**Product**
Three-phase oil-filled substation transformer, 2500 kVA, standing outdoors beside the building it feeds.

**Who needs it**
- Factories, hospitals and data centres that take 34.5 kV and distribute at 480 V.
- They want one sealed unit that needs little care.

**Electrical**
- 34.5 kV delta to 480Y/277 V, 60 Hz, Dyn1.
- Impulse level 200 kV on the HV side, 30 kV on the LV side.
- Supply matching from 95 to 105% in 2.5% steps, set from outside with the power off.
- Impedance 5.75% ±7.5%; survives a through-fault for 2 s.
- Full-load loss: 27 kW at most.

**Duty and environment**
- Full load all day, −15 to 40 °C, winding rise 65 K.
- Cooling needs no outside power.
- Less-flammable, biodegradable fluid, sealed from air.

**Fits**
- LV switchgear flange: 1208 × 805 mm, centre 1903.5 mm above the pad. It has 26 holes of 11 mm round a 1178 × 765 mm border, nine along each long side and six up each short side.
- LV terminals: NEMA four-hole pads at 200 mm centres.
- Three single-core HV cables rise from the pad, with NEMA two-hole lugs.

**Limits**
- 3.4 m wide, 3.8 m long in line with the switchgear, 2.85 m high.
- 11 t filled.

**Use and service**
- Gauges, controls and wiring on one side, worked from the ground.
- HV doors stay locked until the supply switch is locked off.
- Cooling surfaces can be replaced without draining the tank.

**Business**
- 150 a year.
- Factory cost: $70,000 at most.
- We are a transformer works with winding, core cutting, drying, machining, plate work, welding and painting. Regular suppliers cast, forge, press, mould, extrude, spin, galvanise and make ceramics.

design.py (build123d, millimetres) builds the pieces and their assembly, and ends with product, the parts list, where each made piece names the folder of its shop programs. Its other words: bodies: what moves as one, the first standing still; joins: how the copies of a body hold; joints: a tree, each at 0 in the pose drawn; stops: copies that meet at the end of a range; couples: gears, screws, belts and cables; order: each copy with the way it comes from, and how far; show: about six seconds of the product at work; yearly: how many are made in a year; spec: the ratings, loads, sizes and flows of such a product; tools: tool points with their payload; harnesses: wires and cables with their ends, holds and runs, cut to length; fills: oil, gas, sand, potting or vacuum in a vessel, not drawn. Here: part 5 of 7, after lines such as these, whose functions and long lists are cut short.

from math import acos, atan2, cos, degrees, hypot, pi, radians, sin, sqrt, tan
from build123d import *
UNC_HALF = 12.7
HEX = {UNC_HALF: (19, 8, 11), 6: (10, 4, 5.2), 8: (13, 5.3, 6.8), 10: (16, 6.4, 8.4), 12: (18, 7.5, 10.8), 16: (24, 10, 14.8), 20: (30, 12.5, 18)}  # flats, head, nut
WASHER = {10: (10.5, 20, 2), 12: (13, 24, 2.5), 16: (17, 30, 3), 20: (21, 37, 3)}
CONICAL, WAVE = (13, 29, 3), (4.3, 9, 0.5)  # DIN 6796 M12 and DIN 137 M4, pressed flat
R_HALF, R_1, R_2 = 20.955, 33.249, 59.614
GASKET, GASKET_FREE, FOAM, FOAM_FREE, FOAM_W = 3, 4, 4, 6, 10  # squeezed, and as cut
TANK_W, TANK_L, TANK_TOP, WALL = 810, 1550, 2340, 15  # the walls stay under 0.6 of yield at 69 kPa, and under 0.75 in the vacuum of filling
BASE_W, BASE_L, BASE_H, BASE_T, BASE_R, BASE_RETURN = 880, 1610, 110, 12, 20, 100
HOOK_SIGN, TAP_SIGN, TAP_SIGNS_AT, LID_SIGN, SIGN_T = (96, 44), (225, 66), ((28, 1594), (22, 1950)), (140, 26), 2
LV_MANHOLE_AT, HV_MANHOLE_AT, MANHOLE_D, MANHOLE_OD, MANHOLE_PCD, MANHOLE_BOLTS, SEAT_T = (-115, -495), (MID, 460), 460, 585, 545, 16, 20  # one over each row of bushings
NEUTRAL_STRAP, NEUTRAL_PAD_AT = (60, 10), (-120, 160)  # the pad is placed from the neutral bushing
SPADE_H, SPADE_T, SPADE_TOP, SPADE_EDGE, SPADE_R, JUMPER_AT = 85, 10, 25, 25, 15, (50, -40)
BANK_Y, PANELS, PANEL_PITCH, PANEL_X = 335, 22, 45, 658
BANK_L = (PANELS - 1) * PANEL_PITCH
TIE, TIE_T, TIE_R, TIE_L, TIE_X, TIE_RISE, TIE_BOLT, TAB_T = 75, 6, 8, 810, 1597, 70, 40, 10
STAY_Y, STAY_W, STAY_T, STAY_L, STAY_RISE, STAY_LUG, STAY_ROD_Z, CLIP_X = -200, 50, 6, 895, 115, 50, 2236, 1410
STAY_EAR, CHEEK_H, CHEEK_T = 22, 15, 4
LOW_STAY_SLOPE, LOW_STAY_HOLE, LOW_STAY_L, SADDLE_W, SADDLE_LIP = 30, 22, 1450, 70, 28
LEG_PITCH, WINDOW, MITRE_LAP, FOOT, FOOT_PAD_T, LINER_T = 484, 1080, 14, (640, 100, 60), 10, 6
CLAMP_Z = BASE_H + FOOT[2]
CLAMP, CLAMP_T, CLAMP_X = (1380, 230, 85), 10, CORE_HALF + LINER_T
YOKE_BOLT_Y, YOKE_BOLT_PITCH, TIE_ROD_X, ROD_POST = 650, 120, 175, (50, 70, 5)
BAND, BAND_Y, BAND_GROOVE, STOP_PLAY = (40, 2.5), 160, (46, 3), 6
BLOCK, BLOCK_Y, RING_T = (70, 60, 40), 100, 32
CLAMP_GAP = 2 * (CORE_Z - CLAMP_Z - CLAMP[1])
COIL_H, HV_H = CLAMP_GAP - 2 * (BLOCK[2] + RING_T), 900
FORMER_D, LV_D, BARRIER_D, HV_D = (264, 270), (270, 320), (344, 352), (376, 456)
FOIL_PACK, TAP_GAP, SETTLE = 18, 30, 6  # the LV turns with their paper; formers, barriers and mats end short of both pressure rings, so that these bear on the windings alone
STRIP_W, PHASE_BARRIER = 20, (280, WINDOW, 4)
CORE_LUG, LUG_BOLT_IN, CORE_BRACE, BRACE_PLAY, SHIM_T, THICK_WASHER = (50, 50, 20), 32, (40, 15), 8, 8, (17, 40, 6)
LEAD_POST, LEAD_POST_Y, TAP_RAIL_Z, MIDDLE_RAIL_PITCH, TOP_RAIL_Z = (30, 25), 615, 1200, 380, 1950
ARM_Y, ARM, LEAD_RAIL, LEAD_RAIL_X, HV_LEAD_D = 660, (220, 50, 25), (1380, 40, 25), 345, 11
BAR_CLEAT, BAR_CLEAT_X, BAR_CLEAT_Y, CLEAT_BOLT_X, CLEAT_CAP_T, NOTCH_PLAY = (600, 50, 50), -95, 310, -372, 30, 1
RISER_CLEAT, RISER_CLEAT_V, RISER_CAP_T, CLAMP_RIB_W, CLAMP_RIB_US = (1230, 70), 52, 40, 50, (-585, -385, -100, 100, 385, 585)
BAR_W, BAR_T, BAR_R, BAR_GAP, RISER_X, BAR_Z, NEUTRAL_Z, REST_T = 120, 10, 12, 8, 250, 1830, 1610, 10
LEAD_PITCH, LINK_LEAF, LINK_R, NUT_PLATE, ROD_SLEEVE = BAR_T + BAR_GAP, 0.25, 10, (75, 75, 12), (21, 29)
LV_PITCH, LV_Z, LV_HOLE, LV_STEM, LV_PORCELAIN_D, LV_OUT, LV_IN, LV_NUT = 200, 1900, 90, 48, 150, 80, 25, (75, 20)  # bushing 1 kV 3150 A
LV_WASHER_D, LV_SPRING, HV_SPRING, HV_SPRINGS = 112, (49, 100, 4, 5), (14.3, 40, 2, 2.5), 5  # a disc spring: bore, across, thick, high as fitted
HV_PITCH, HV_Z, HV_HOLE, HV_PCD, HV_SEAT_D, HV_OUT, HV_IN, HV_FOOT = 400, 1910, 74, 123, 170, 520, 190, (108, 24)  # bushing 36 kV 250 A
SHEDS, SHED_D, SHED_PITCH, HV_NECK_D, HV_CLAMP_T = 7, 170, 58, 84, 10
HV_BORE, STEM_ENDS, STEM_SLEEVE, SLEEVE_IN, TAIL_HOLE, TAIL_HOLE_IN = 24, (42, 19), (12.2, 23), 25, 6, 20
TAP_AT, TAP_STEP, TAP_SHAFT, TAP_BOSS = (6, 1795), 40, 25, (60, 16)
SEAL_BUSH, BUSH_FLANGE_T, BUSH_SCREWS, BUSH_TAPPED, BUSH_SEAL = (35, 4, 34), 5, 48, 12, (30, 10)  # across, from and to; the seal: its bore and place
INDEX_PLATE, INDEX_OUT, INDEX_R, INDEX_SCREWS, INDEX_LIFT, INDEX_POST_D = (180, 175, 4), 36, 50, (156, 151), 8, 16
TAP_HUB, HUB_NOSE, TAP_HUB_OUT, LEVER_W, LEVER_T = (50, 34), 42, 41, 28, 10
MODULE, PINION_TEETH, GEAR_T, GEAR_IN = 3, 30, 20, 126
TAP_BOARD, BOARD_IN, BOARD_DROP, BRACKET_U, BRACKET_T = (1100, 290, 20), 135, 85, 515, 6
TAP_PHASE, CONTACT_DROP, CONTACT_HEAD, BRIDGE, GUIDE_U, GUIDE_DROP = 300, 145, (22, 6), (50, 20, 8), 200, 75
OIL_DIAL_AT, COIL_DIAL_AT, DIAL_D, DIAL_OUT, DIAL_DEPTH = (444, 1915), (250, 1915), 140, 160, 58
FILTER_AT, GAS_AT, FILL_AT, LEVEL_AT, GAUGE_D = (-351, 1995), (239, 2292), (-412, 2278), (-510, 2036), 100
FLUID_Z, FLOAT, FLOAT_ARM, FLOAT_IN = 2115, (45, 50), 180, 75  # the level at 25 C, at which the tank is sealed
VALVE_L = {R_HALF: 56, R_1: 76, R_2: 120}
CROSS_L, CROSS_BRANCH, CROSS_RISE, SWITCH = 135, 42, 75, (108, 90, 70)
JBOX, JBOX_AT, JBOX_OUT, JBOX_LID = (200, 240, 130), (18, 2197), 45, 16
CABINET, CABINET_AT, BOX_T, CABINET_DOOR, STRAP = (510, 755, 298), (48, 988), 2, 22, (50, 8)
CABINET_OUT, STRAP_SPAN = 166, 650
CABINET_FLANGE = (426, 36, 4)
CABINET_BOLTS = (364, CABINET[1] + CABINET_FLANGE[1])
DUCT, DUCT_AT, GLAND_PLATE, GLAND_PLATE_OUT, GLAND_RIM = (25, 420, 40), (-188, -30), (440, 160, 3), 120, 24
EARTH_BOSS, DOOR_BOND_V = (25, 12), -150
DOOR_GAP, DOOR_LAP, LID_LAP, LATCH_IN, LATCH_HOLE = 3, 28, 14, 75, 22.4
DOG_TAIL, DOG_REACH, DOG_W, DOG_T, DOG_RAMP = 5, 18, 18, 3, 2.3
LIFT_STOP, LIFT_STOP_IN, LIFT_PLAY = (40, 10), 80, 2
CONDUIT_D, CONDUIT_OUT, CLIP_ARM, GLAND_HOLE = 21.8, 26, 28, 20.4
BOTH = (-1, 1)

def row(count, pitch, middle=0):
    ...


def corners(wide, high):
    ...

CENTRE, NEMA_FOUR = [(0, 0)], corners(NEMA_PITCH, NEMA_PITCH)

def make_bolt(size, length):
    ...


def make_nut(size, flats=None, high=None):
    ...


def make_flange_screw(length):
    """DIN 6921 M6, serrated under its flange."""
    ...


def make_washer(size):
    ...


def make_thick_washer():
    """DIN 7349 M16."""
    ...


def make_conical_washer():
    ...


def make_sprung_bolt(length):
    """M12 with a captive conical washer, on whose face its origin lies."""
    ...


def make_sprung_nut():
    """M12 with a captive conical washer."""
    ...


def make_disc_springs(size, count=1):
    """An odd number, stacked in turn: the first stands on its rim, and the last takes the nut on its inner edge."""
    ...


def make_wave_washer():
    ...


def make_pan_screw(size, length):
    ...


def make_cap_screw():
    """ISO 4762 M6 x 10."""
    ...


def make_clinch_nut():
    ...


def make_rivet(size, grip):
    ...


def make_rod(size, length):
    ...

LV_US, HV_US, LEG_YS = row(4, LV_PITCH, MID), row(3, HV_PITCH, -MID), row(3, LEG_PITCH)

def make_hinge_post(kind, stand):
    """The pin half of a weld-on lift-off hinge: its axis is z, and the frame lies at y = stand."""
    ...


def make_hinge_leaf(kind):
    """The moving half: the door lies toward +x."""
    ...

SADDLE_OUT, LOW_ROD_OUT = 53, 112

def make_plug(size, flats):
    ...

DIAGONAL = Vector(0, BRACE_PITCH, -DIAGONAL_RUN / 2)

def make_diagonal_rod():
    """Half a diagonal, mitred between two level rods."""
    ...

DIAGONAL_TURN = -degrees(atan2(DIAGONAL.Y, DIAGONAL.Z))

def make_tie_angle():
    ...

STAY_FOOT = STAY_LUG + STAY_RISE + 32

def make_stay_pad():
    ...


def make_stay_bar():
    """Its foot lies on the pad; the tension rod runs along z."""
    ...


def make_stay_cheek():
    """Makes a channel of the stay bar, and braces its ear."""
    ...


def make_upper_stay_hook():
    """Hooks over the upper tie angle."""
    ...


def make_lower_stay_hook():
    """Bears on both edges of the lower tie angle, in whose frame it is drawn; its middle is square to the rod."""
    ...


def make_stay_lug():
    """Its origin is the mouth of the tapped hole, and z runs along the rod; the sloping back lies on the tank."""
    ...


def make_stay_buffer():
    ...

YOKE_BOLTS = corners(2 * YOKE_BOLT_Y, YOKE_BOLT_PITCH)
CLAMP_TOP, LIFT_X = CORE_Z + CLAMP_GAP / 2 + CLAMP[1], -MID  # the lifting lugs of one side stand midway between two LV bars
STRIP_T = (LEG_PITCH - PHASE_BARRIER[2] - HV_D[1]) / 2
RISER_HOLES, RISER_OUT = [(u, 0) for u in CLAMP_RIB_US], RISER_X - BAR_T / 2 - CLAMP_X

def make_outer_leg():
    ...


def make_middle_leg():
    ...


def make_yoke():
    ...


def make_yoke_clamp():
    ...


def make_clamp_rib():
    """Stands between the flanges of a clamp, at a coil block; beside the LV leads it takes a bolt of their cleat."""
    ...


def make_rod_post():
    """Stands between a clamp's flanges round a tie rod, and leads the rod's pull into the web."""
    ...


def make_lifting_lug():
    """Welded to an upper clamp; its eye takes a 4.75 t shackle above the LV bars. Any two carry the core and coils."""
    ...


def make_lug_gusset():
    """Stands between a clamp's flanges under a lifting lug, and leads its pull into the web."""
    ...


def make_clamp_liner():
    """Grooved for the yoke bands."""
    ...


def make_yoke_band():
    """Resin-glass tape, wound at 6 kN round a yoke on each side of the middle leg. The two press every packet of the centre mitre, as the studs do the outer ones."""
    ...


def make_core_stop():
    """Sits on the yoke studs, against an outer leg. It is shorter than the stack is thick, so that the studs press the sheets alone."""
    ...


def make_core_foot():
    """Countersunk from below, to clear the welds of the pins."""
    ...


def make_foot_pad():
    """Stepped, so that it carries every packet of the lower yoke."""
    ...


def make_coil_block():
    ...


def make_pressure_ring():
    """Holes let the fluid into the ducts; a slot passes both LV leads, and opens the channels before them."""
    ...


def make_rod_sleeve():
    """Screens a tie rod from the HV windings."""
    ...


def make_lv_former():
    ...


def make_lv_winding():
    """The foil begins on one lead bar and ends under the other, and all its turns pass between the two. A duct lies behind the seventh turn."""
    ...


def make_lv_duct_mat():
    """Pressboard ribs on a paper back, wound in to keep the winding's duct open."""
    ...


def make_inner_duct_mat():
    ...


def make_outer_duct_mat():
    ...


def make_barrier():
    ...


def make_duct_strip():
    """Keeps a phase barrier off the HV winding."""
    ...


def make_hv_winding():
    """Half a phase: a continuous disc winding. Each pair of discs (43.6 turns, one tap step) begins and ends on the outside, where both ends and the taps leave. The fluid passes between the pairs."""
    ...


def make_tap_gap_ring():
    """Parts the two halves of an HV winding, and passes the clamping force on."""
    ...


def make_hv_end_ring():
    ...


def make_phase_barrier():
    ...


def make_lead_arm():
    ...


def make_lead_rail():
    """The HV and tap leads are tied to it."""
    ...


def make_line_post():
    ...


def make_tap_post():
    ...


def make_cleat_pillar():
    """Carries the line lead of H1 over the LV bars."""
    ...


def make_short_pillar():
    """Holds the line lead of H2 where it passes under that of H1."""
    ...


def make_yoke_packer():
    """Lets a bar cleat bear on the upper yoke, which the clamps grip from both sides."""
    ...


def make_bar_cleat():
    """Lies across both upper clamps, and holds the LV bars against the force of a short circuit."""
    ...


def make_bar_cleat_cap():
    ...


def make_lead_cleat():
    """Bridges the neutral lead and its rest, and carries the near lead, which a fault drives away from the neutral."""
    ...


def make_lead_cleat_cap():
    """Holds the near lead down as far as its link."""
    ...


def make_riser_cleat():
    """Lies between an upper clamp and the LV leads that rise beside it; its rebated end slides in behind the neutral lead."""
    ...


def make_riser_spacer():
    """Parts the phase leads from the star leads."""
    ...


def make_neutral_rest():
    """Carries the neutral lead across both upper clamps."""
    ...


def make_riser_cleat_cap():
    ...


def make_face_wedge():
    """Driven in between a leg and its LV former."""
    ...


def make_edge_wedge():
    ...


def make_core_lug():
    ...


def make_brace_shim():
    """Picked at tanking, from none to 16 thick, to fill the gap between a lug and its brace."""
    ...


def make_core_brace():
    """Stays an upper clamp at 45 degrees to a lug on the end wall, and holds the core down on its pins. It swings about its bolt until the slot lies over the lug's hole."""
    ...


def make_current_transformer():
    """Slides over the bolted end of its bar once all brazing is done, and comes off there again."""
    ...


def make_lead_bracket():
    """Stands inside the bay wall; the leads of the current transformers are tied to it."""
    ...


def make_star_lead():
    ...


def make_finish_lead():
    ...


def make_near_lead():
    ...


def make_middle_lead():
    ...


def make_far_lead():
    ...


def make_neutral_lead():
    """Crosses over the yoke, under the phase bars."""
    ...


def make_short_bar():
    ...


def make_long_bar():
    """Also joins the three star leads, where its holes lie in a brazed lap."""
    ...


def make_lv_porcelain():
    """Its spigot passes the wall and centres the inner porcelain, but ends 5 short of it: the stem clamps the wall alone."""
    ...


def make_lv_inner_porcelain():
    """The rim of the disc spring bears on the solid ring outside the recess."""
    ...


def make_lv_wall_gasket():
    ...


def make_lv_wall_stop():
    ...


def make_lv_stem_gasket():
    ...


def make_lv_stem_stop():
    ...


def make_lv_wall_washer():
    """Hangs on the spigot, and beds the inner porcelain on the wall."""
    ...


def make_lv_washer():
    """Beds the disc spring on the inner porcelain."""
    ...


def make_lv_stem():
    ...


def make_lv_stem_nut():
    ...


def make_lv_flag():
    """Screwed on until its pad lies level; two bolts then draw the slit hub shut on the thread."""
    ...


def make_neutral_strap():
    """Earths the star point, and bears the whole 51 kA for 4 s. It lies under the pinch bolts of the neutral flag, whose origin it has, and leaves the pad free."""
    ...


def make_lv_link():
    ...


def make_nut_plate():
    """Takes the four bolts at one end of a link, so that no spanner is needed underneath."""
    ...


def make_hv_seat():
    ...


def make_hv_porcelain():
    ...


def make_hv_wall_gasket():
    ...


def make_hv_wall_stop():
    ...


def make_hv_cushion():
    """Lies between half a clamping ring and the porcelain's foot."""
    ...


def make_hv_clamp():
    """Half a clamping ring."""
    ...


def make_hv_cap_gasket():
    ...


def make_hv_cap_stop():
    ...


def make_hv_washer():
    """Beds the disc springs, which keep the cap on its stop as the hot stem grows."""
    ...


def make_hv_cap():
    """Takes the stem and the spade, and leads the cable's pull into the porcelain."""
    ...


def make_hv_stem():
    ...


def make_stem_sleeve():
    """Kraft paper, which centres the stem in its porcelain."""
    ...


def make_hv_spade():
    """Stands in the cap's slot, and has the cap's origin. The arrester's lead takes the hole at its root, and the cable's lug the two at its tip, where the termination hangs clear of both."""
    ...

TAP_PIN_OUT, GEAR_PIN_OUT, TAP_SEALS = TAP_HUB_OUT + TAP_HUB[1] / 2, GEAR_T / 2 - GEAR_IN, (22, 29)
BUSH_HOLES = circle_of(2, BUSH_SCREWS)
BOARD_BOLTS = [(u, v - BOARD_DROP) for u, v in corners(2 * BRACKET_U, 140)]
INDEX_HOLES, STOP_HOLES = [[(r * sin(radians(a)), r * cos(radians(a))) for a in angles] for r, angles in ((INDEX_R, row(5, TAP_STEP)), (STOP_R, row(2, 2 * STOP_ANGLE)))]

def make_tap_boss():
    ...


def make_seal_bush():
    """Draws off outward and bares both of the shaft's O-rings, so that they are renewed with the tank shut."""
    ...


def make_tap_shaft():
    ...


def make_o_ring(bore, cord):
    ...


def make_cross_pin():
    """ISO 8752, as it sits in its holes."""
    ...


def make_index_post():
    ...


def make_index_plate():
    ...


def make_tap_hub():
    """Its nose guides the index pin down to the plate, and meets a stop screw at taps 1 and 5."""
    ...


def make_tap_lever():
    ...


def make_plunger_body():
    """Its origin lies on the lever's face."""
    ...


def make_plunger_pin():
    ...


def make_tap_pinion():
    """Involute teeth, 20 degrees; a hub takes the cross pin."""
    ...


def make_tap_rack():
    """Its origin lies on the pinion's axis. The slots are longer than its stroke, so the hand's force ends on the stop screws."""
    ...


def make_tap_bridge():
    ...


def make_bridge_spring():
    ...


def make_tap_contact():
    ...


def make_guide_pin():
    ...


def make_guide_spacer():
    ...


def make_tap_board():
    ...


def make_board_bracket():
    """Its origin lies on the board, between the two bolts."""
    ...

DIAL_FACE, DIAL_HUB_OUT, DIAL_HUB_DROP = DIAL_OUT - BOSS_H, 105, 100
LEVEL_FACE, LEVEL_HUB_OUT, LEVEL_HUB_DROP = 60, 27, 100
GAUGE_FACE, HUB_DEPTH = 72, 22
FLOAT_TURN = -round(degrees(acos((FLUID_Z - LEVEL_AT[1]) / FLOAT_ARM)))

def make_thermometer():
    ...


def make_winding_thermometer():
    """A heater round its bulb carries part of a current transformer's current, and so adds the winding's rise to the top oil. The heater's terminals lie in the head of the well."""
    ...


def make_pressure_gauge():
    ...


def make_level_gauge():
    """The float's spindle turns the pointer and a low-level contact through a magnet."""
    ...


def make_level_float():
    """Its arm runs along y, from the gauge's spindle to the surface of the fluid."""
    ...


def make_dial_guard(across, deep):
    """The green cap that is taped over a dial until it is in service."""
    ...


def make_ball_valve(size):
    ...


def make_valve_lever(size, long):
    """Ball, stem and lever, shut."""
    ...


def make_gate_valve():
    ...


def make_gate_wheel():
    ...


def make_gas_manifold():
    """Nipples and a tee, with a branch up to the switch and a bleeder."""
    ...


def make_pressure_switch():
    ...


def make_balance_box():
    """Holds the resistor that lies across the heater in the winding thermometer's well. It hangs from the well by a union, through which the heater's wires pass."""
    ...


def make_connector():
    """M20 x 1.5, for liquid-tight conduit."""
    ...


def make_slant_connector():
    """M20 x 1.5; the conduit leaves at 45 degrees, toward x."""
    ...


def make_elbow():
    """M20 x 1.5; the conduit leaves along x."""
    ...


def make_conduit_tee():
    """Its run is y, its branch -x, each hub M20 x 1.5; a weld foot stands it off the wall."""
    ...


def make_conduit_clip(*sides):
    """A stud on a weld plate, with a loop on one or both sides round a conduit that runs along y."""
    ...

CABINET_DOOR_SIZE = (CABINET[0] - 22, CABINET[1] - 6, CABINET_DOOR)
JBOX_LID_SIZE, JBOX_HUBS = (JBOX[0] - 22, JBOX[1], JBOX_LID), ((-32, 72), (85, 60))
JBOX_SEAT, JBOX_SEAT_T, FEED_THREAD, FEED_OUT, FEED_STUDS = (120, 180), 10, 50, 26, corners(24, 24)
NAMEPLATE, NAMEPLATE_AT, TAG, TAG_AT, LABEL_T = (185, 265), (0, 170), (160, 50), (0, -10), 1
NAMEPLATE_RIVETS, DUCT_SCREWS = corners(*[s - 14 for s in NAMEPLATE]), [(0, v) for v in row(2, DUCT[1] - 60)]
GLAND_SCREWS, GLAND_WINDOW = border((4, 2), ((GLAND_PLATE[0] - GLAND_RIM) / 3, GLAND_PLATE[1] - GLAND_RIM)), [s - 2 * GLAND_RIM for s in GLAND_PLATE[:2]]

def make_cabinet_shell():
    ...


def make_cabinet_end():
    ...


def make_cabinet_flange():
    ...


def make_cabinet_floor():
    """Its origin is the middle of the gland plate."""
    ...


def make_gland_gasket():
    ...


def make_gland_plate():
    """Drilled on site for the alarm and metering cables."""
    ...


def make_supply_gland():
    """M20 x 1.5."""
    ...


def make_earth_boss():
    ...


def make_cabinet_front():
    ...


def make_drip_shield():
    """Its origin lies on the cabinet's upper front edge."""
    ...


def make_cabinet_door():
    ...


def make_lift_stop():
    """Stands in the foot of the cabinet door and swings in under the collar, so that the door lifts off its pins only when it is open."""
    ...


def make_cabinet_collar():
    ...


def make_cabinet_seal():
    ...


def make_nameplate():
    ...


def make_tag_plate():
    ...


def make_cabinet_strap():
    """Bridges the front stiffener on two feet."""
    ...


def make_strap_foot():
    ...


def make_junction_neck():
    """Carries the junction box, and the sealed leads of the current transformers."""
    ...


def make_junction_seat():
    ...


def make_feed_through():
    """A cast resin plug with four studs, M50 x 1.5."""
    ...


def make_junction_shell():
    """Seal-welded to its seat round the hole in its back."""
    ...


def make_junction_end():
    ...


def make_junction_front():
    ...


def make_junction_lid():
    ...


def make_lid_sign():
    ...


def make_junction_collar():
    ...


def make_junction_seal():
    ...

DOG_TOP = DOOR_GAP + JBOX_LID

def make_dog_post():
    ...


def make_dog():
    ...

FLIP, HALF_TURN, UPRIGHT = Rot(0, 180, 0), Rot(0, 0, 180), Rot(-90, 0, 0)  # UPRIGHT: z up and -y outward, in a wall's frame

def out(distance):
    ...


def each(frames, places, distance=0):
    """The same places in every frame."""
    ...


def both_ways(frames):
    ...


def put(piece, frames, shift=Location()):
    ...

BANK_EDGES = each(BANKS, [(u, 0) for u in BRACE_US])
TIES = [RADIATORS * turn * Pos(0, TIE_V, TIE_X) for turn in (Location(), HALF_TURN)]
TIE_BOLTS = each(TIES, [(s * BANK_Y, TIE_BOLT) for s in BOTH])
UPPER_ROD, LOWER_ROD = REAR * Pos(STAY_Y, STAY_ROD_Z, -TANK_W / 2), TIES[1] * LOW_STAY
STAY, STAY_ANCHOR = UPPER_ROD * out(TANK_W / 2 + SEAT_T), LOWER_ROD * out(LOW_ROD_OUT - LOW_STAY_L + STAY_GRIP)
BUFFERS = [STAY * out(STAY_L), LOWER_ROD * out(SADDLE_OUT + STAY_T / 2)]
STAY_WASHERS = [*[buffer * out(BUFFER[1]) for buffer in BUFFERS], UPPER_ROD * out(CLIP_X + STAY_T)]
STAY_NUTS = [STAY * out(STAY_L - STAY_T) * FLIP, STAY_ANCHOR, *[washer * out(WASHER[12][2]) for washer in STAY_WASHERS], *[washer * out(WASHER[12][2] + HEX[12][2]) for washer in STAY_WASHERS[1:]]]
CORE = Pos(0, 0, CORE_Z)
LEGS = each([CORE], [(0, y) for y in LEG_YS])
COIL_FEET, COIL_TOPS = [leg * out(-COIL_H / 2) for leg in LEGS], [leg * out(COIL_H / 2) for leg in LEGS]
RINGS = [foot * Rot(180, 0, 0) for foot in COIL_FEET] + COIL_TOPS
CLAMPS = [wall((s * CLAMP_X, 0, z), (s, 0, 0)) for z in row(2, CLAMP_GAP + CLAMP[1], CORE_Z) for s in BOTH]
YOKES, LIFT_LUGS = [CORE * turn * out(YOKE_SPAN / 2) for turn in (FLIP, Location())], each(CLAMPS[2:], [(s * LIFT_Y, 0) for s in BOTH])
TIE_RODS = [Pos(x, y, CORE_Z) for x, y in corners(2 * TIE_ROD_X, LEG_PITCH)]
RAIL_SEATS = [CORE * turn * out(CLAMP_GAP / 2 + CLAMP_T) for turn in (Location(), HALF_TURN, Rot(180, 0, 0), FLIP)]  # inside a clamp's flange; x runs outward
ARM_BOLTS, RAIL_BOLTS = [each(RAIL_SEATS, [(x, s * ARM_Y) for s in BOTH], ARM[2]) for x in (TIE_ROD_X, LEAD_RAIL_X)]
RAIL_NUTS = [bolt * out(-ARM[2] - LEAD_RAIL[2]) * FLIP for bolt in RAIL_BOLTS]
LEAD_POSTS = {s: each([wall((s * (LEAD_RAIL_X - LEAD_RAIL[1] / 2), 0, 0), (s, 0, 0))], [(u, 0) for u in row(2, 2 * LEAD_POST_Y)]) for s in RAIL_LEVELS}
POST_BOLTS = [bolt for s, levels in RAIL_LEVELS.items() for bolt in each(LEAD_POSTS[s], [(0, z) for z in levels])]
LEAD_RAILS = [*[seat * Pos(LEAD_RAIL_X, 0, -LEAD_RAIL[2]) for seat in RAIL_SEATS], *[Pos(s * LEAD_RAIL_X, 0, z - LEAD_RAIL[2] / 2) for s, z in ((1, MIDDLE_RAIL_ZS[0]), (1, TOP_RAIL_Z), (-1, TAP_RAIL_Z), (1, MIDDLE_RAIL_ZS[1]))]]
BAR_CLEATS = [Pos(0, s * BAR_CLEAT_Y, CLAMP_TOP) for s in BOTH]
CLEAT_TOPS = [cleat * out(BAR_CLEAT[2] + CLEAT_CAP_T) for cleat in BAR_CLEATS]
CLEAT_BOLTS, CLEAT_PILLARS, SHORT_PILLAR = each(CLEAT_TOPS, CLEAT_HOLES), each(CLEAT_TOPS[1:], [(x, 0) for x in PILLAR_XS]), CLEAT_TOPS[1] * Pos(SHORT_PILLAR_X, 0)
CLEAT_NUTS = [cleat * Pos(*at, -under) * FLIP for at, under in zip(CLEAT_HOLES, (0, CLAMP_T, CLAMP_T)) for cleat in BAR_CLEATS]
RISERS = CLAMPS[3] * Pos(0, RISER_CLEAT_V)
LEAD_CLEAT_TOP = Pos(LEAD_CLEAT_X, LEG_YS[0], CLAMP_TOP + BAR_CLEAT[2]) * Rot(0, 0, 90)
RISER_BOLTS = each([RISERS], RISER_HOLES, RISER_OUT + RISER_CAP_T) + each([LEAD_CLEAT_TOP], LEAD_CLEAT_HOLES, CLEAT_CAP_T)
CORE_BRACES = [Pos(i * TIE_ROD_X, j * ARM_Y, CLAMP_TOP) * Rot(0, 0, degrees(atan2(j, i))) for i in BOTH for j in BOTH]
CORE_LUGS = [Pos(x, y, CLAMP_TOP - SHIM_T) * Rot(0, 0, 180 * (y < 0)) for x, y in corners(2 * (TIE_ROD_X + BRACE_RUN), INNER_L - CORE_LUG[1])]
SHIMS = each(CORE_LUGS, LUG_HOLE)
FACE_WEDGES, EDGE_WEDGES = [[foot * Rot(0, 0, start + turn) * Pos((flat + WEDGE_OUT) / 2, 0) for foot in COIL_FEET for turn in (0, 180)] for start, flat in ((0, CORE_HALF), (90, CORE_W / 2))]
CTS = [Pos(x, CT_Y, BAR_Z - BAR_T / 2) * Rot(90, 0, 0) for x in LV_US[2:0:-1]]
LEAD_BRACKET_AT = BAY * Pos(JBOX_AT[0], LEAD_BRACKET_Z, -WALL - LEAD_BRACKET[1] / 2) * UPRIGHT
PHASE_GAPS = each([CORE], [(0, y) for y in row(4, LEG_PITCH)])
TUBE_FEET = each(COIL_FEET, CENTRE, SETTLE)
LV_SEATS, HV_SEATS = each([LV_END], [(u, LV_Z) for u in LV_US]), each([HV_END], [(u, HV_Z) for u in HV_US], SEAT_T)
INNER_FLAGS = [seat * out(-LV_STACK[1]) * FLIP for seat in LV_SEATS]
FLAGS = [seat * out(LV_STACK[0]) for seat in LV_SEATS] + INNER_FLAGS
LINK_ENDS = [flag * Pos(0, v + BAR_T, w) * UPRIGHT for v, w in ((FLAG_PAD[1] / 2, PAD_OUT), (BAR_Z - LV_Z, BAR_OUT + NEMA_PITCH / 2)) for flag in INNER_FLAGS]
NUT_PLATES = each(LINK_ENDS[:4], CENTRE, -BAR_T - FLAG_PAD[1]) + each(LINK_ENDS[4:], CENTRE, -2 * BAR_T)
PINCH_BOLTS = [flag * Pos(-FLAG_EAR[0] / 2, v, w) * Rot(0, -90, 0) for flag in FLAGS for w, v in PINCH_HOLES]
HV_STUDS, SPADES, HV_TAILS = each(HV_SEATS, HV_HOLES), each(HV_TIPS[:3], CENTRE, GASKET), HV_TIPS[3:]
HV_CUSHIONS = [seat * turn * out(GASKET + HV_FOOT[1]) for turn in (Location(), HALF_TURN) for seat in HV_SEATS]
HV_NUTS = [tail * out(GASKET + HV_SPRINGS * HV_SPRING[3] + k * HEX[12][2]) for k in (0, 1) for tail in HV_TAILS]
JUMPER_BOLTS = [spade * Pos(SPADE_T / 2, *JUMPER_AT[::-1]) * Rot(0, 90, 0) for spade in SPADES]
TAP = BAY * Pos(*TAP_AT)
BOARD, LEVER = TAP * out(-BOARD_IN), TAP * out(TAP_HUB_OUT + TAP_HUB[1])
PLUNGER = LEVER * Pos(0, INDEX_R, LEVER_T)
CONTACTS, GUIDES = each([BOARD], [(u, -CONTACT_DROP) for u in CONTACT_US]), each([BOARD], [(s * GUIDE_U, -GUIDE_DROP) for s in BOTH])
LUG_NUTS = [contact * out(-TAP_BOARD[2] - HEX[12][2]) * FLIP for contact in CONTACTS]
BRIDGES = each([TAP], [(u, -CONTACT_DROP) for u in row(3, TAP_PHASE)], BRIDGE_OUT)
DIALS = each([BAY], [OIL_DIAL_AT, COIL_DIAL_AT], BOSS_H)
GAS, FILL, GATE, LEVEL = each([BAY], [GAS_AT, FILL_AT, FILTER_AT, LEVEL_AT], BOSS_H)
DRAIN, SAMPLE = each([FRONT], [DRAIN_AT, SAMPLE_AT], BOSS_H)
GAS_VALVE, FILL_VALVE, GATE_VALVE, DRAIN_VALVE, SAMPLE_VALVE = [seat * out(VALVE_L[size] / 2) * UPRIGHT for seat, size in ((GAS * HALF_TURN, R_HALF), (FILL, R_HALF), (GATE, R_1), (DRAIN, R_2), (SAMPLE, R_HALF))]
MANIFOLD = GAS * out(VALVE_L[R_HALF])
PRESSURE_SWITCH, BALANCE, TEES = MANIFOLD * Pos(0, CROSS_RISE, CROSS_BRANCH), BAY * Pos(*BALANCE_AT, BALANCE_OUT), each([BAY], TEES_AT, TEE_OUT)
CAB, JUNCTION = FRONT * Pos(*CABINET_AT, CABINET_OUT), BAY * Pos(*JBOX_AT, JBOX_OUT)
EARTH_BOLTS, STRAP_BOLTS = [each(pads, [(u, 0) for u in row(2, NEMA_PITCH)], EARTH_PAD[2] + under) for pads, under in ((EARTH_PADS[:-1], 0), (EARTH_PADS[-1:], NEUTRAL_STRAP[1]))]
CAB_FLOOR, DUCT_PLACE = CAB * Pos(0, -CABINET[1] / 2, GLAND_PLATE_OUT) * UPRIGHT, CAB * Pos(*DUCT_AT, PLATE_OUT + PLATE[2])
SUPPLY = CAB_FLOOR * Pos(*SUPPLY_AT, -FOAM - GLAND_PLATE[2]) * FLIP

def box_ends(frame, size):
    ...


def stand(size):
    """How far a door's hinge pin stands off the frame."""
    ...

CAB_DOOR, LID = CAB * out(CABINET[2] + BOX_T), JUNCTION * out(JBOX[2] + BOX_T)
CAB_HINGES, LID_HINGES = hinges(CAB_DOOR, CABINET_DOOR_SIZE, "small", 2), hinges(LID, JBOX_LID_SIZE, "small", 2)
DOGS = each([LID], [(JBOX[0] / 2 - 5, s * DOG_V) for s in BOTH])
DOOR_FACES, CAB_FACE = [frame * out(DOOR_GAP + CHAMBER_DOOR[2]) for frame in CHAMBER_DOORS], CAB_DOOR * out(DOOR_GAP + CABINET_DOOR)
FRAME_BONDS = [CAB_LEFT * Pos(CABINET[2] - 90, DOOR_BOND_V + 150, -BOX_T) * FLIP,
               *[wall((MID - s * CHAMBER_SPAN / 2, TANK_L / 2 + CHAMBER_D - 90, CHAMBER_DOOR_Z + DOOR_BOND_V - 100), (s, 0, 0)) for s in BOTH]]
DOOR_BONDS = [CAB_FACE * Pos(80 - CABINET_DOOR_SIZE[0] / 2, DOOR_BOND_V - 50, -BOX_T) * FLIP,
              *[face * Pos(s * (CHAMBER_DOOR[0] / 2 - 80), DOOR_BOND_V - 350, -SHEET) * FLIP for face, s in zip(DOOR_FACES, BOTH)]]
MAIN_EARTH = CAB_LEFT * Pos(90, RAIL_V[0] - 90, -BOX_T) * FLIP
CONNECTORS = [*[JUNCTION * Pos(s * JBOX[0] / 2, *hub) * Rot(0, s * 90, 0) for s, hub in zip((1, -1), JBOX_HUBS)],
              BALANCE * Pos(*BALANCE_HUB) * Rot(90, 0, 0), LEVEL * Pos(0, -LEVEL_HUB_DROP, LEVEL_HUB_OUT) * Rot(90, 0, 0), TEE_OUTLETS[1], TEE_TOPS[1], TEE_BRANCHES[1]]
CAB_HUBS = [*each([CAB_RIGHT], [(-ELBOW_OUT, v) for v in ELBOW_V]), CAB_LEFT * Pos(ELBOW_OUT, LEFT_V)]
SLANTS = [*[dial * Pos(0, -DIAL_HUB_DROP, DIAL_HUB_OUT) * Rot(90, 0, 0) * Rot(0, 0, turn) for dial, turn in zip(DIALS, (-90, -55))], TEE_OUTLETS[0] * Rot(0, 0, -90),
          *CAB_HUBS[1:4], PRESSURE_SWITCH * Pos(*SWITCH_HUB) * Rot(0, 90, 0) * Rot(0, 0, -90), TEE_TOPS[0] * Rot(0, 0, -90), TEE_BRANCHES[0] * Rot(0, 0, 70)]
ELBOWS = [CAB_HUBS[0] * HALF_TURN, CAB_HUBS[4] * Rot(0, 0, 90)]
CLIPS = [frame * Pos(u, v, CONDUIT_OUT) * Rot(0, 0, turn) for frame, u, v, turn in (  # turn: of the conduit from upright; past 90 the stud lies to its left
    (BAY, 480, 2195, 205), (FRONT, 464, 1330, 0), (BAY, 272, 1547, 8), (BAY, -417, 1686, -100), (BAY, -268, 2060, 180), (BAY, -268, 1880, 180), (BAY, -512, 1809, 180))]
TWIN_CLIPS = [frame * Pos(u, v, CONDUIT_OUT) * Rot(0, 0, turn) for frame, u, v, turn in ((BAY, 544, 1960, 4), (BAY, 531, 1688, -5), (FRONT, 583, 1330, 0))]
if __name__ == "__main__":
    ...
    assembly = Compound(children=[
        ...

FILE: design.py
        *put(make_diagonal_rod(), each(BANK_EDGES, [DIAGONAL * s / 2 for s in BOTH], PANEL_X + BANK_L / 2), Rot(DIAGONAL_TURN, 0, 0)),  # Diagonal rod
        *put(make_tie_angle(), TIES),  # Tie angle
        *put(make_bolt(12, 50), TIE_BOLTS, out(TIE_T)),  # Tie bolt
        *put(make_nut(12), [bolt * out(-TAB_T - k * HEX[12][2]) for k in (0, 1) for bolt in TIE_BOLTS], FLIP),  # Tie nut
        STAY * make_stay_bar(),  # Stay bar-1
        *put(make_stay_cheek(), each([STAY], [(u, 0) for u in row(2, STAY_W + CHEEK_T)])),  # Stay cheek
        STAY * Pos(0, -STAY_FOOT, -SEAT_T) * make_stay_pad(),  # Stay pad-1
        STAY * Pos(0, -STAY_FOOT, STAY_T) * make_bolt(12, 20),  # Stay bolt-1
        STAY_ANCHOR * make_stay_lug(),  # Stay lug-1
        STAY * out(STAY_L + 148) * make_rod(12, 170),  # Upper stay rod-1
        LOWER_ROD * out(LOW_ROD_OUT) * make_rod(12, LOW_STAY_L),  # Lower stay rod-1
        UPPER_ROD * out(CLIP_X) * make_upper_stay_hook(),  # Upper stay hook-1
        TIES[1] * make_lower_stay_hook(),  # Lower stay hook-1
        *put(make_stay_buffer(), BUFFERS),  # Stay buffer
        *put(make_washer(12), STAY_WASHERS),  # Stay washer
        *put(make_nut(12), STAY_NUTS),  # Stay nut

        *put(make_core_foot(), [Pos(0, y, BASE_H) for y in LEG_YS]),  # Core foot
        *put(make_foot_pad(), [Pos(0, y, CLAMP_Z) for y in LEG_YS]),  # Foot pad
        *put(make_yoke(), YOKES),  # Yoke
        *put(make_yoke_band(), each(YOKES, [(0, s * BAND_Y) for s in BOTH]), UPRIGHT),  # Yoke band
        *put(make_outer_leg(), [LEGS[0] * HALF_TURN, LEGS[2]]),  # Outer leg
        CORE * make_middle_leg(),  # Middle leg-1
        *put(make_clamp_liner(), CLAMPS, FLIP),  # Clamp liner
        *put(make_yoke_clamp(), CLAMPS),  # Yoke clamp
        *put(make_clamp_rib(), each(CLAMPS, RISER_HOLES, CLAMP[2] - CLAMP_T)),  # Clamp rib
        *put(make_rod_post(), each(CLAMPS, [(u, 0) for u in row(2, LEG_PITCH)], CLAMP_T)),  # Rod post
        *put(make_bolt(20, 40), [Pos(s * TIE_ROD_X, y, CLAMP_Z + CLAMP_T) for s in BOTH for y in LEG_YS]),  # Foot bolt
        *put(make_core_stop(), each(CLAMPS[::2], [(s * YOKE_BOLT_Y, 0) for s in BOTH], -LINER_T), FLIP),  # Core stop
        *put(make_rod(20, 320), each(CLAMPS[1::2], YOKE_BOLTS, 160 - CLAMP_X)),  # Yoke stud
        *put(make_nut(20), each(CLAMPS, YOKE_BOLTS, CLAMP_T)),  # Yoke nut
        *put(make_rod_sleeve(), TIE_RODS, out(-CLAMP_GAP / 2)),  # Rod sleeve
        *put(make_rod(20, 1650), TIE_RODS, out(CLAMP_GAP / 2 + CLAMP[1] + 26)),  # Tie rod
        *put(make_nut(20), [rod * end for end in (FLIP, Location()) for rod in TIE_RODS], out(CLAMP_GAP / 2 + CLAMP[1])),  # Tie rod nut
        *put(make_lifting_lug(), LIFT_LUGS, Pos(0, CLAMP[1] / 2, LIFT_X - CLAMP_X) * UPRIGHT),  # Lifting lug
        *put(make_lug_gusset(), LIFT_LUGS, out(CLAMP_T)),  # Lug gusset
        *put(make_core_lug(), CORE_LUGS, out(-CORE_LUG[2])),  # Core lug
        *put(make_core_brace(), CORE_BRACES),  # Core brace
        *put(make_brace_shim(), SHIMS),  # Brace shim
        *put(make_thick_washer(), SHIMS, out(SHIM_T + CORE_BRACE[1])),  # Brace washer
        *put(make_bolt(16, 60), SHIMS, out(SHIM_T + CORE_BRACE[1] + THICK_WASHER[2])),  # Brace screw
        *put(make_bolt(12, 40), CORE_BRACES, out(CORE_BRACE[1])),  # Brace bolt
        *put(make_nut(12), CORE_BRACES, out(-CLAMP_T) * FLIP),  # Brace nut
        *put(make_face_wedge(), FACE_WEDGES),  # Face wedge
        *put(make_edge_wedge(), EDGE_WEDGES),  # Edge wedge
        *put(make_coil_block(), each(RINGS, corners(2 * CLAMP_X + CLAMP[2], 2 * BLOCK_Y), RING_T)),  # Coil block
        *put(make_pressure_ring(), RINGS),  # Pressure ring
        *put(make_lv_former(), TUBE_FEET),  # LV former
        *put(make_lv_winding(), COIL_FEET),  # LV winding
        *put(make_lv_duct_mat(), TUBE_FEET),  # LV duct mat
        *put(make_inner_duct_mat(), TUBE_FEET),  # Inner duct mat
        *put(make_barrier(), TUBE_FEET),  # Barrier
        *put(make_outer_duct_mat(), TUBE_FEET),  # Outer duct mat
        *put(make_hv_winding(), [leg * out(z) for z in (-HV_H / 2, TAP_GAP / 2) for leg in LEGS]),  # HV winding
        *put(make_tap_gap_ring(), LEGS, out(-TAP_GAP / 2)),  # Tap gap ring
        *put(make_hv_end_ring(), RINGS, Rot(180, 0, 0)),  # HV end ring
        *put(make_duct_strip(), each(TUBE_FEET, [(0, y) for y in row(2, HV_D[1] + STRIP_T)])),  # Duct strip
        *put(make_phase_barrier(), PHASE_GAPS, Rot(90, 0, 0) * out(-PHASE_BARRIER[2] / 2)),  # Phase barrier
        COIL_TOPS[0] * make_near_lead(),  # Near lead-1
        COIL_TOPS[1] * make_middle_lead(),  # Middle lead-1
        COIL_TOPS[2] * make_far_lead(),  # Far lead-1
        COIL_TOPS[0] * make_neutral_lead(),  # Neutral lead-1
        *put(make_star_lead(), COIL_TOPS),  # Star lead
        *put(make_finish_lead(), COIL_TOPS),  # Finish lead
        Pos(LV_US[2], -LEG_PITCH / 2, BAR_Z - BAR_T) * make_short_bar(),  # Short bar-1
        *put(make_long_bar(), [Pos(LV_US[1], 0, BAR_Z - BAR_T), Pos(RISER_X - LEAD_PITCH - BAR_T / 2, 0, NEUTRAL_Z) * Rot(0, -90, 0)]),  # Long bar
        *put(make_current_transformer(), CTS),  # Current transformer
        LEAD_BRACKET_AT * make_lead_bracket(),  # Lead bracket-1
        RISERS * out(CLAMP[2]) * make_riser_cleat(),  # Riser cleat-1
        RISERS * out(RISER_OUT - BAR_GAP) * make_riser_spacer(),  # Riser spacer-1
        RISERS * out(RISER_OUT + RISER_CAP_T) * FLIP * make_riser_cleat_cap(),  # Riser cleat cap-1
        *put(make_washer(10), RISER_BOLTS),  # Riser washer
        *put(make_bolt(10, 100), RISER_BOLTS, out(WASHER[10][2])),  # Riser bolt
        Pos(0, LEG_YS[0], CLAMP_TOP) * make_neutral_rest(),  # Neutral rest-1
        LEAD_CLEAT_TOP * FLIP * make_lead_cleat(),  # Lead cleat-1
        LEAD_CLEAT_TOP * out(CLEAT_CAP_T) * FLIP * make_lead_cleat_cap(),  # Lead cleat cap-1
        *put(make_bar_cleat(), BAR_CLEATS),  # Bar cleat
        *put(make_yoke_packer(), BAR_CLEATS, out(-FOOT_PAD_T)),  # Yoke packer
        *put(make_bar_cleat_cap(), CLEAT_TOPS, Rot(180, 0, 0)),  # Bar cleat cap
        *put(make_sprung_bolt(110), CLEAT_BOLTS),  # Cleat bolt
        *put(make_sprung_nut(), CLEAT_NUTS),  # Cleat nut
        *put(make_cleat_pillar(), CLEAT_PILLARS),  # Cleat pillar
        SHORT_PILLAR * make_short_pillar(),  # Short pillar-1
        *put(make_lead_arm(), each(RAIL_SEATS, [((TIE_ROD_X + LEAD_RAIL_X) / 2, s * ARM_Y) for s in BOTH])),  # Lead arm
        *put(make_lead_rail(), LEAD_RAILS, Rot(0, 0, 90)),  # Lead rail
        *put(make_line_post(), LEAD_POSTS[1]),  # Line post
        *put(make_tap_post(), LEAD_POSTS[-1]),  # Tap post
        *put(make_bolt(10, 80), POST_BOLTS, out(LEAD_RAIL[1])),  # Post bolt
        *put(make_nut(10), POST_BOLTS, out(-LEAD_POST[1]) * FLIP),  # Post nut
        *put(make_sprung_bolt(55), ARM_BOLTS),  # Lead arm bolt
        *put(make_sprung_bolt(70), RAIL_BOLTS),  # Lead rail bolt
        *put(make_sprung_nut(), [bolt * out(-ARM[2] - CLAMP_T) * FLIP for bolt in ARM_BOLTS] + RAIL_NUTS),  # Lead frame nut

        *put(make_lv_wall_gasket(), LV_SEATS),  # LV wall gasket
        *put(make_lv_wall_stop(), LV_SEATS),  # LV wall stop
        *put(make_lv_porcelain(), LV_SEATS, out(GASKET)),  # LV porcelain
        *put(make_lv_inner_porcelain(), LV_SEATS, out(-WALL - GASKET) * FLIP),  # LV inner porcelain
        *put(make_lv_wall_washer(), LV_SEATS, out(-WALL) * FLIP),  # LV wall washer
        *put(make_lv_washer(), LV_SEATS, out(-WALL - GASKET - LV_IN) * FLIP),  # LV washer
        *put(make_disc_springs(LV_SPRING), INNER_FLAGS, out(-LV_NUT[1] - LV_SPRING[3])),  # LV disc spring
        *put(make_lv_stem(), LV_SEATS),  # LV stem
        *put(make_lv_stem_gasket(), LV_SEATS, out(GASKET + LV_OUT)),  # LV stem gasket
        *put(make_lv_stem_stop(), LV_SEATS, out(GASKET + LV_OUT)),  # LV stem stop
        *put(make_lv_stem_nut(), FLAGS, out(-LV_NUT[1])),  # LV stem nut
        *put(make_lv_flag(), FLAGS),  # LV flag
        *put(make_sprung_bolt(60), PINCH_BOLTS[2:]),  # Pinch bolt
        *put(make_lv_link(), INNER_FLAGS),  # LV link
        *put(make_sprung_bolt(50), each(LINK_ENDS[:4], NEMA_FOUR)),  # Link bolt
        *put(make_sprung_bolt(35), each(LINK_ENDS[4:], NEMA_FOUR)),  # Bar bolt
        *put(make_nut_plate(), NUT_PLATES, FLIP),  # Nut plate
        *put(make_hv_seat(), HV_SEATS, out(-SEAT_T)),  # HV seat
        *put(make_rod(10, 70), HV_STUDS, out(55)),  # HV stud
        *put(make_hv_wall_gasket(), HV_SEATS),  # HV wall gasket
        *put(make_hv_wall_stop(), HV_SEATS),  # HV wall stop
        *put(make_hv_porcelain(), HV_SEATS, out(GASKET)),  # HV porcelain
        *put(make_hv_cushion(), HV_CUSHIONS),  # HV cushion
        *put(make_hv_clamp(), HV_CUSHIONS, out(GASKET)),  # HV clamp
        *put(make_nut(10), HV_STUDS, out(2 * GASKET + HV_FOOT[1] + HV_CLAMP_T)),  # HV clamp nut
        *put(make_hv_stem(), HV_SEATS, out(GASKET)),  # HV stem

        *put(make_stem_sleeve(), HV_SEATS, out(GASKET - HV_IN + SLEEVE_IN)),  # Stem sleeve
        *put(make_hv_cap_gasket(), SPADES, out(-GASKET)),  # HV cap gasket
        *put(make_hv_cap_stop(), SPADES, out(-GASKET)),  # HV cap stop
        *put(make_hv_cap(), SPADES),  # HV cap
        *put(make_hv_washer(), HV_TAILS),  # HV washer
        *put(make_disc_springs(HV_SPRING, HV_SPRINGS), HV_TAILS, out(GASKET)),  # HV spring pack
        *put(make_nut(12), HV_NUTS),  # HV terminal nut
        *put(make_hv_spade(), SPADES),  # HV spade
        *put(make_sprung_bolt(30), JUMPER_BOLTS),  # Jumper bolt
        *put(make_sprung_nut(), JUMPER_BOLTS, out(-SPADE_T) * FLIP),  # Jumper nut
        FLAGS[0] * make_neutral_strap(),  # Neutral strap-1
        *put(make_sprung_bolt(70), PINCH_BOLTS[:2], out(NEUTRAL_STRAP[1])),  # Neutral bolt
        *put(make_conical_washer(), STRAP_BOLTS),  # Strap washer
        *put(make_bolt(UNC_HALF, 25.4), STRAP_BOLTS, out(CONICAL[2])),  # Strap bolt

        TAP * make_tap_boss(),  # Tap boss-1
        TAP * make_tap_shaft(),  # Tap shaft-1
        *put(make_o_ring(20, 3), [TAP * out(w) for w in TAP_SEALS]),  # Shaft seal
        TAP * make_seal_bush(),  # Seal bush-1
        TAP * out(BUSH_SEAL[1]) * make_o_ring(BUSH_SEAL[0], 3),  # Bush seal-1
        *put(make_pan_screw(5, 12), each([TAP], BUSH_HOLES, TAP_BOSS[1] + BUSH_FLANGE_T)),  # Bush screw
        *put(make_index_post(), each([TAP], corners(*INDEX_SCREWS))),  # Index post
        TAP * out(INDEX_OUT) * make_index_plate(),  # Index plate-1
        *put(make_cap_screw(), each([TAP], STOP_HOLES, INDEX_OUT + INDEX_PLATE[2])),  # Stop screw
        *put(make_nut(6), each([TAP], STOP_HOLES, INDEX_OUT), FLIP),  # Stop nut
        *put(make_bolt(6, 16), each([TAP], corners(*INDEX_SCREWS), INDEX_OUT + INDEX_PLATE[2])),  # Index screw
        TAP * out(TAP_HUB_OUT) * make_tap_hub(),  # Tap hub-1
        LEVER * make_tap_lever(),  # Tap lever-1
        *put(make_cross_pin(), [TAP * Pos(-25, 0, w) for w in (TAP_PIN_OUT, GEAR_PIN_OUT + GEAR_T)], Rot(0, 90, 0)),  # Cross pin
        PLUNGER * make_plunger_body(),  # Plunger body-1
        PLUNGER * make_plunger_pin(),  # Plunger pin-1
        TAP * out(-GEAR_IN) * make_tap_pinion(),  # Tap pinion-1
        TAP * out(-GEAR_IN) * make_tap_rack(),  # Tap rack-1
        *put(make_tap_bridge(), BRIDGES),  # Tap bridge
        *put(make_bridge_spring(), BRIDGES, out(BRIDGE[2])),  # Bridge spring
        BOARD * make_tap_board(),  # Tap board-1
        *put(make_tap_contact(), CONTACTS),  # Tap contact
        *put(make_guide_spacer(), GUIDES),  # Guide spacer
        *put(make_guide_pin(), GUIDES),  # Guide pin
        *put(make_nut(12), CONTACTS + GUIDES, out(-TAP_BOARD[2]) * FLIP),  # Contact nut
        *put(make_nut(12), LUG_NUTS),  # Lug nut
        *put(make_board_bracket(), [BOARD * Pos(0, -BOARD_DROP) * turn * Pos(BRACKET_U, 0) for turn in (HALF_TURN, Location())]),  # Board bracket
        *put(make_washer(12), each([BOARD], BOARD_BOLTS, -TAP_BOARD[2]), FLIP),  # Board washer
        *put(make_bolt(12, 40), each([BOARD], BOARD_BOLTS, -TAP_BOARD[2] - WASHER[12][2]), FLIP),  # Board bolt
        *put(make_nut(12), each([BOARD], BOARD_BOLTS, BRACKET_T)),  # Board nut

        DIALS[0] * make_thermometer(),  # Thermometer-1
        DIALS[1] * make_winding_thermometer(),  # Winding thermometer-1
        *put(make_dial_guard(DIAL_D, 15), DIALS, out(DIAL_FACE)),  # Thermometer guard
        GATE_VALVE * make_gate_valve(),  # Filter valve-1
        GATE_VALVE * make_gate_wheel(),  # Filter valve wheel-1
        GATE * out(VALVE_L[R_1]) * make_plug(R_1, 30),  # Filter plug-1
        GAS_VALVE * make_ball_valve(R_HALF),  # Gas valve-1
        GAS_VALVE * make_valve_lever(R_HALF, 88),  # Gas valve lever-1
        MANIFOLD * make_gas_manifold(),  # Gas manifold-1
        MANIFOLD * out(CROSS_L) * make_pressure_gauge(),  # Pressure gauge-1
        MANIFOLD * out(CROSS_L + GAUGE_FACE) * make_dial_guard(GAUGE_D, 55),  # Gauge guard-1
        PRESSURE_SWITCH * make_pressure_switch(),  # Pressure switch-1
        FILL_VALVE * make_ball_valve(R_HALF),  # Fill valve-1
        FILL_VALVE * make_valve_lever(R_HALF, 88),  # Fill valve lever-1
        FILL * out(VALVE_L[R_HALF]) * make_plug(R_HALF, 22),  # Fill plug-1
        DRAIN_VALVE * make_ball_valve(R_2),  # Drain valve-1
        DRAIN_VALVE * make_valve_lever(R_2, 160),  # Drain valve lever-1
        DRAIN * out(VALVE_L[R_2]) * make_plug(R_2, 55),  # Drain plug-1
        SAMPLE_VALVE * make_ball_valve(R_HALF),  # Sample valve-1
        SAMPLE_VALVE * make_valve_lever(R_HALF, 88),  # Sample valve lever-1
        SAMPLE * out(VALVE_L[R_HALF]) * make_plug(R_HALF, 22),  # Sample plug-1
        LEVEL * make_level_gauge(),  # Level gauge-1
        LEVEL * out(LEVEL_FACE) * make_dial_guard(GAUGE_D, 14),  # Level guard-1
        LEVEL * out(-FLOAT_IN) * Rot(0, 0, FLOAT_TURN) * make_level_float(),  # Level float-1
        BALANCE * make_balance_box(),  # Balance box-1
        *put(make_connector(), CONNECTORS),  # Connector
        *put(make_slant_connector(), SLANTS),  # Slant connector
        *put(make_elbow(), ELBOWS),  # Elbow
        *put(make_nut(20, 30, 10), CAB_HUBS + CONNECTORS[:2], out(-BOX_T) * FLIP),  # Conduit nut
        *put(make_conduit_tee(), TEES),  # Conduit tee
        *put(make_conduit_clip(-1), CLIPS, Pos(CLIP_ARM, 0)),  # Conduit clip
        *put(make_conduit_clip(*BOTH), TWIN_CLIPS),  # Twin clip

        JUNCTION * out(-JBOX_OUT) * make_junction_neck(),  # Junction neck-1
        JUNCTION * out(-JBOX_SEAT_T) * make_junction_seat(),  # Junction seat-1
        JUNCTION * make_feed_through(),  # Feedthrough-1
        JUNCTION * make_junction_shell(),  # Junction shell-1
        *put(make_junction_end(), box_ends(JUNCTION, JBOX)),  # Junction end
        JUNCTION * out(JBOX[2]) * make_junction_front(),  # Junction front-1
        *put(make_junction_collar(), both_ways([LID])),  # Junction collar
        LID * out(DOG_TOP - BOX_T) * FLIP * make_junction_seal(),  # Junction seal-1
        LID * out(DOOR_GAP) * make_junction_lid(),  # Junction lid-1
        *put(make_hinge_post("small", stand(JBOX_LID_SIZE)), LID_HINGES),  # Lid hinge post
        *put(make_hinge_leaf("small"), LID_HINGES),  # Lid hinge leaf
        *put(make_dog_post(), DOGS),  # Dog post
        *put(make_dog(), DOGS, out(DOG_TOP) * FLIP),  # Dog
        *put(make_wave_washer(), DOGS, out(DOG_TOP + DOG_T)),  # Dog washer
        *put(make_pan_screw(4, 12), DOGS, out(DOG_TOP + DOG_T + WAVE[2])),  # Dog screw
        LID * Pos(0, JBOX[1] / 2 - LID_SIGN[1], DOG_TOP) * make_lid_sign(),  # Lid sign-1

        *put(make_strap_foot(), each([CAB], corners(CABINET_BOLTS[0], STRAP_SPAN), -CABINET_OUT)),  # Strap foot
        *put(make_cabinet_strap(), each([CAB], [(u, 0) for u in row(2, CABINET_BOLTS[0])], -STRAP[1])),  # Cabinet strap
        CAB * make_cabinet_shell(),  # Cabinet shell-1
        box_ends(CAB, CABINET)[1] * make_cabinet_end(),  # Cabinet end-1
        CAB_FLOOR * make_cabinet_floor(),  # Cabinet floor-1
        *put(make_cabinet_flange(), each([CAB], [(0, v) for v in row(2, CABINET_BOLTS[1])])),  # Cabinet flange
        *put(make_clinch_nut(), each([CAB_FLOOR], GLAND_SCREWS, BOX_T)),  # Clinch nut
        CAB_FLOOR * out(-FOAM_FREE) * make_gland_gasket(),  # Gland gasket-1
        CAB_FLOOR * out(-FOAM - GLAND_PLATE[2]) * make_gland_plate(),  # Gland plate-1
        *put(make_pan_screw(5, 12), each([CAB_FLOOR], GLAND_SCREWS, -FOAM - GLAND_PLATE[2]), FLIP),  # Gland screw
        SUPPLY * make_supply_gland(),  # Supply gland-1
        SUPPLY * out(-GLAND_PLATE[2]) * FLIP * make_nut(20, 30, 10),  # Gland nut-1
        *put(make_earth_boss(), [*FRAME_BONDS, *DOOR_BONDS, MAIN_EARTH]),  # Earth boss
        *put(make_flange_screw(10), [*FRAME_BONDS, *DOOR_BONDS, MAIN_EARTH], out(EARTH_BOSS[1])),  # Earth screw
        CAB * out(CABINET[2]) * make_cabinet_front(),  # Cabinet front-1
        CAB_DOOR * Pos(0, CABINET[1] / 2) * make_drip_shield(),  # Drip shield-1
        *put(make_bolt(8, 12), each([CAB], corners(*CABINET_BOLTS), CABINET_FLANGE[2])),  # Cabinet bolt
        *put(make_cabinet_collar(), both_ways([CAB_DOOR])),  # Cabinet collar
        CAB_FACE * out(-BOX_T) * FLIP * make_cabinet_seal(),  # Cabinet seal-1
        CAB_DOOR * out(DOOR_GAP) * make_cabinet_door(),  # Cabinet door-1
        CAB_DOOR * Pos(LIFT_STOP_IN - CABINET_DOOR_SIZE[0] / 2, BOX_T - CABINET_DOOR_SIZE[1] / 2, DOOR_GAP + 1 + LIFT_STOP[1] / 2) * UPRIGHT * make_lift_stop(),  # Lift stop-1
        CAB_FACE * Pos(*NAMEPLATE_AT) * make_nameplate(),  # Nameplate-1
        *put(make_rivet(3, BOX_T + LABEL_T), each([CAB_FACE * Pos(*NAMEPLATE_AT)], NAMEPLATE_RIVETS, LABEL_T)),  # Nameplate rivet
        CAB_FACE * Pos(*TAG_AT) * make_tag_plate(),  # Tag plate-1
        *put(make_hinge_post("small", stand(CABINET_DOOR_SIZE)), CAB_HINGES),  # Cabinet hinge post
        *put(make_hinge_leaf("small"), CAB_HINGES),  # Cabinet hinge leaf
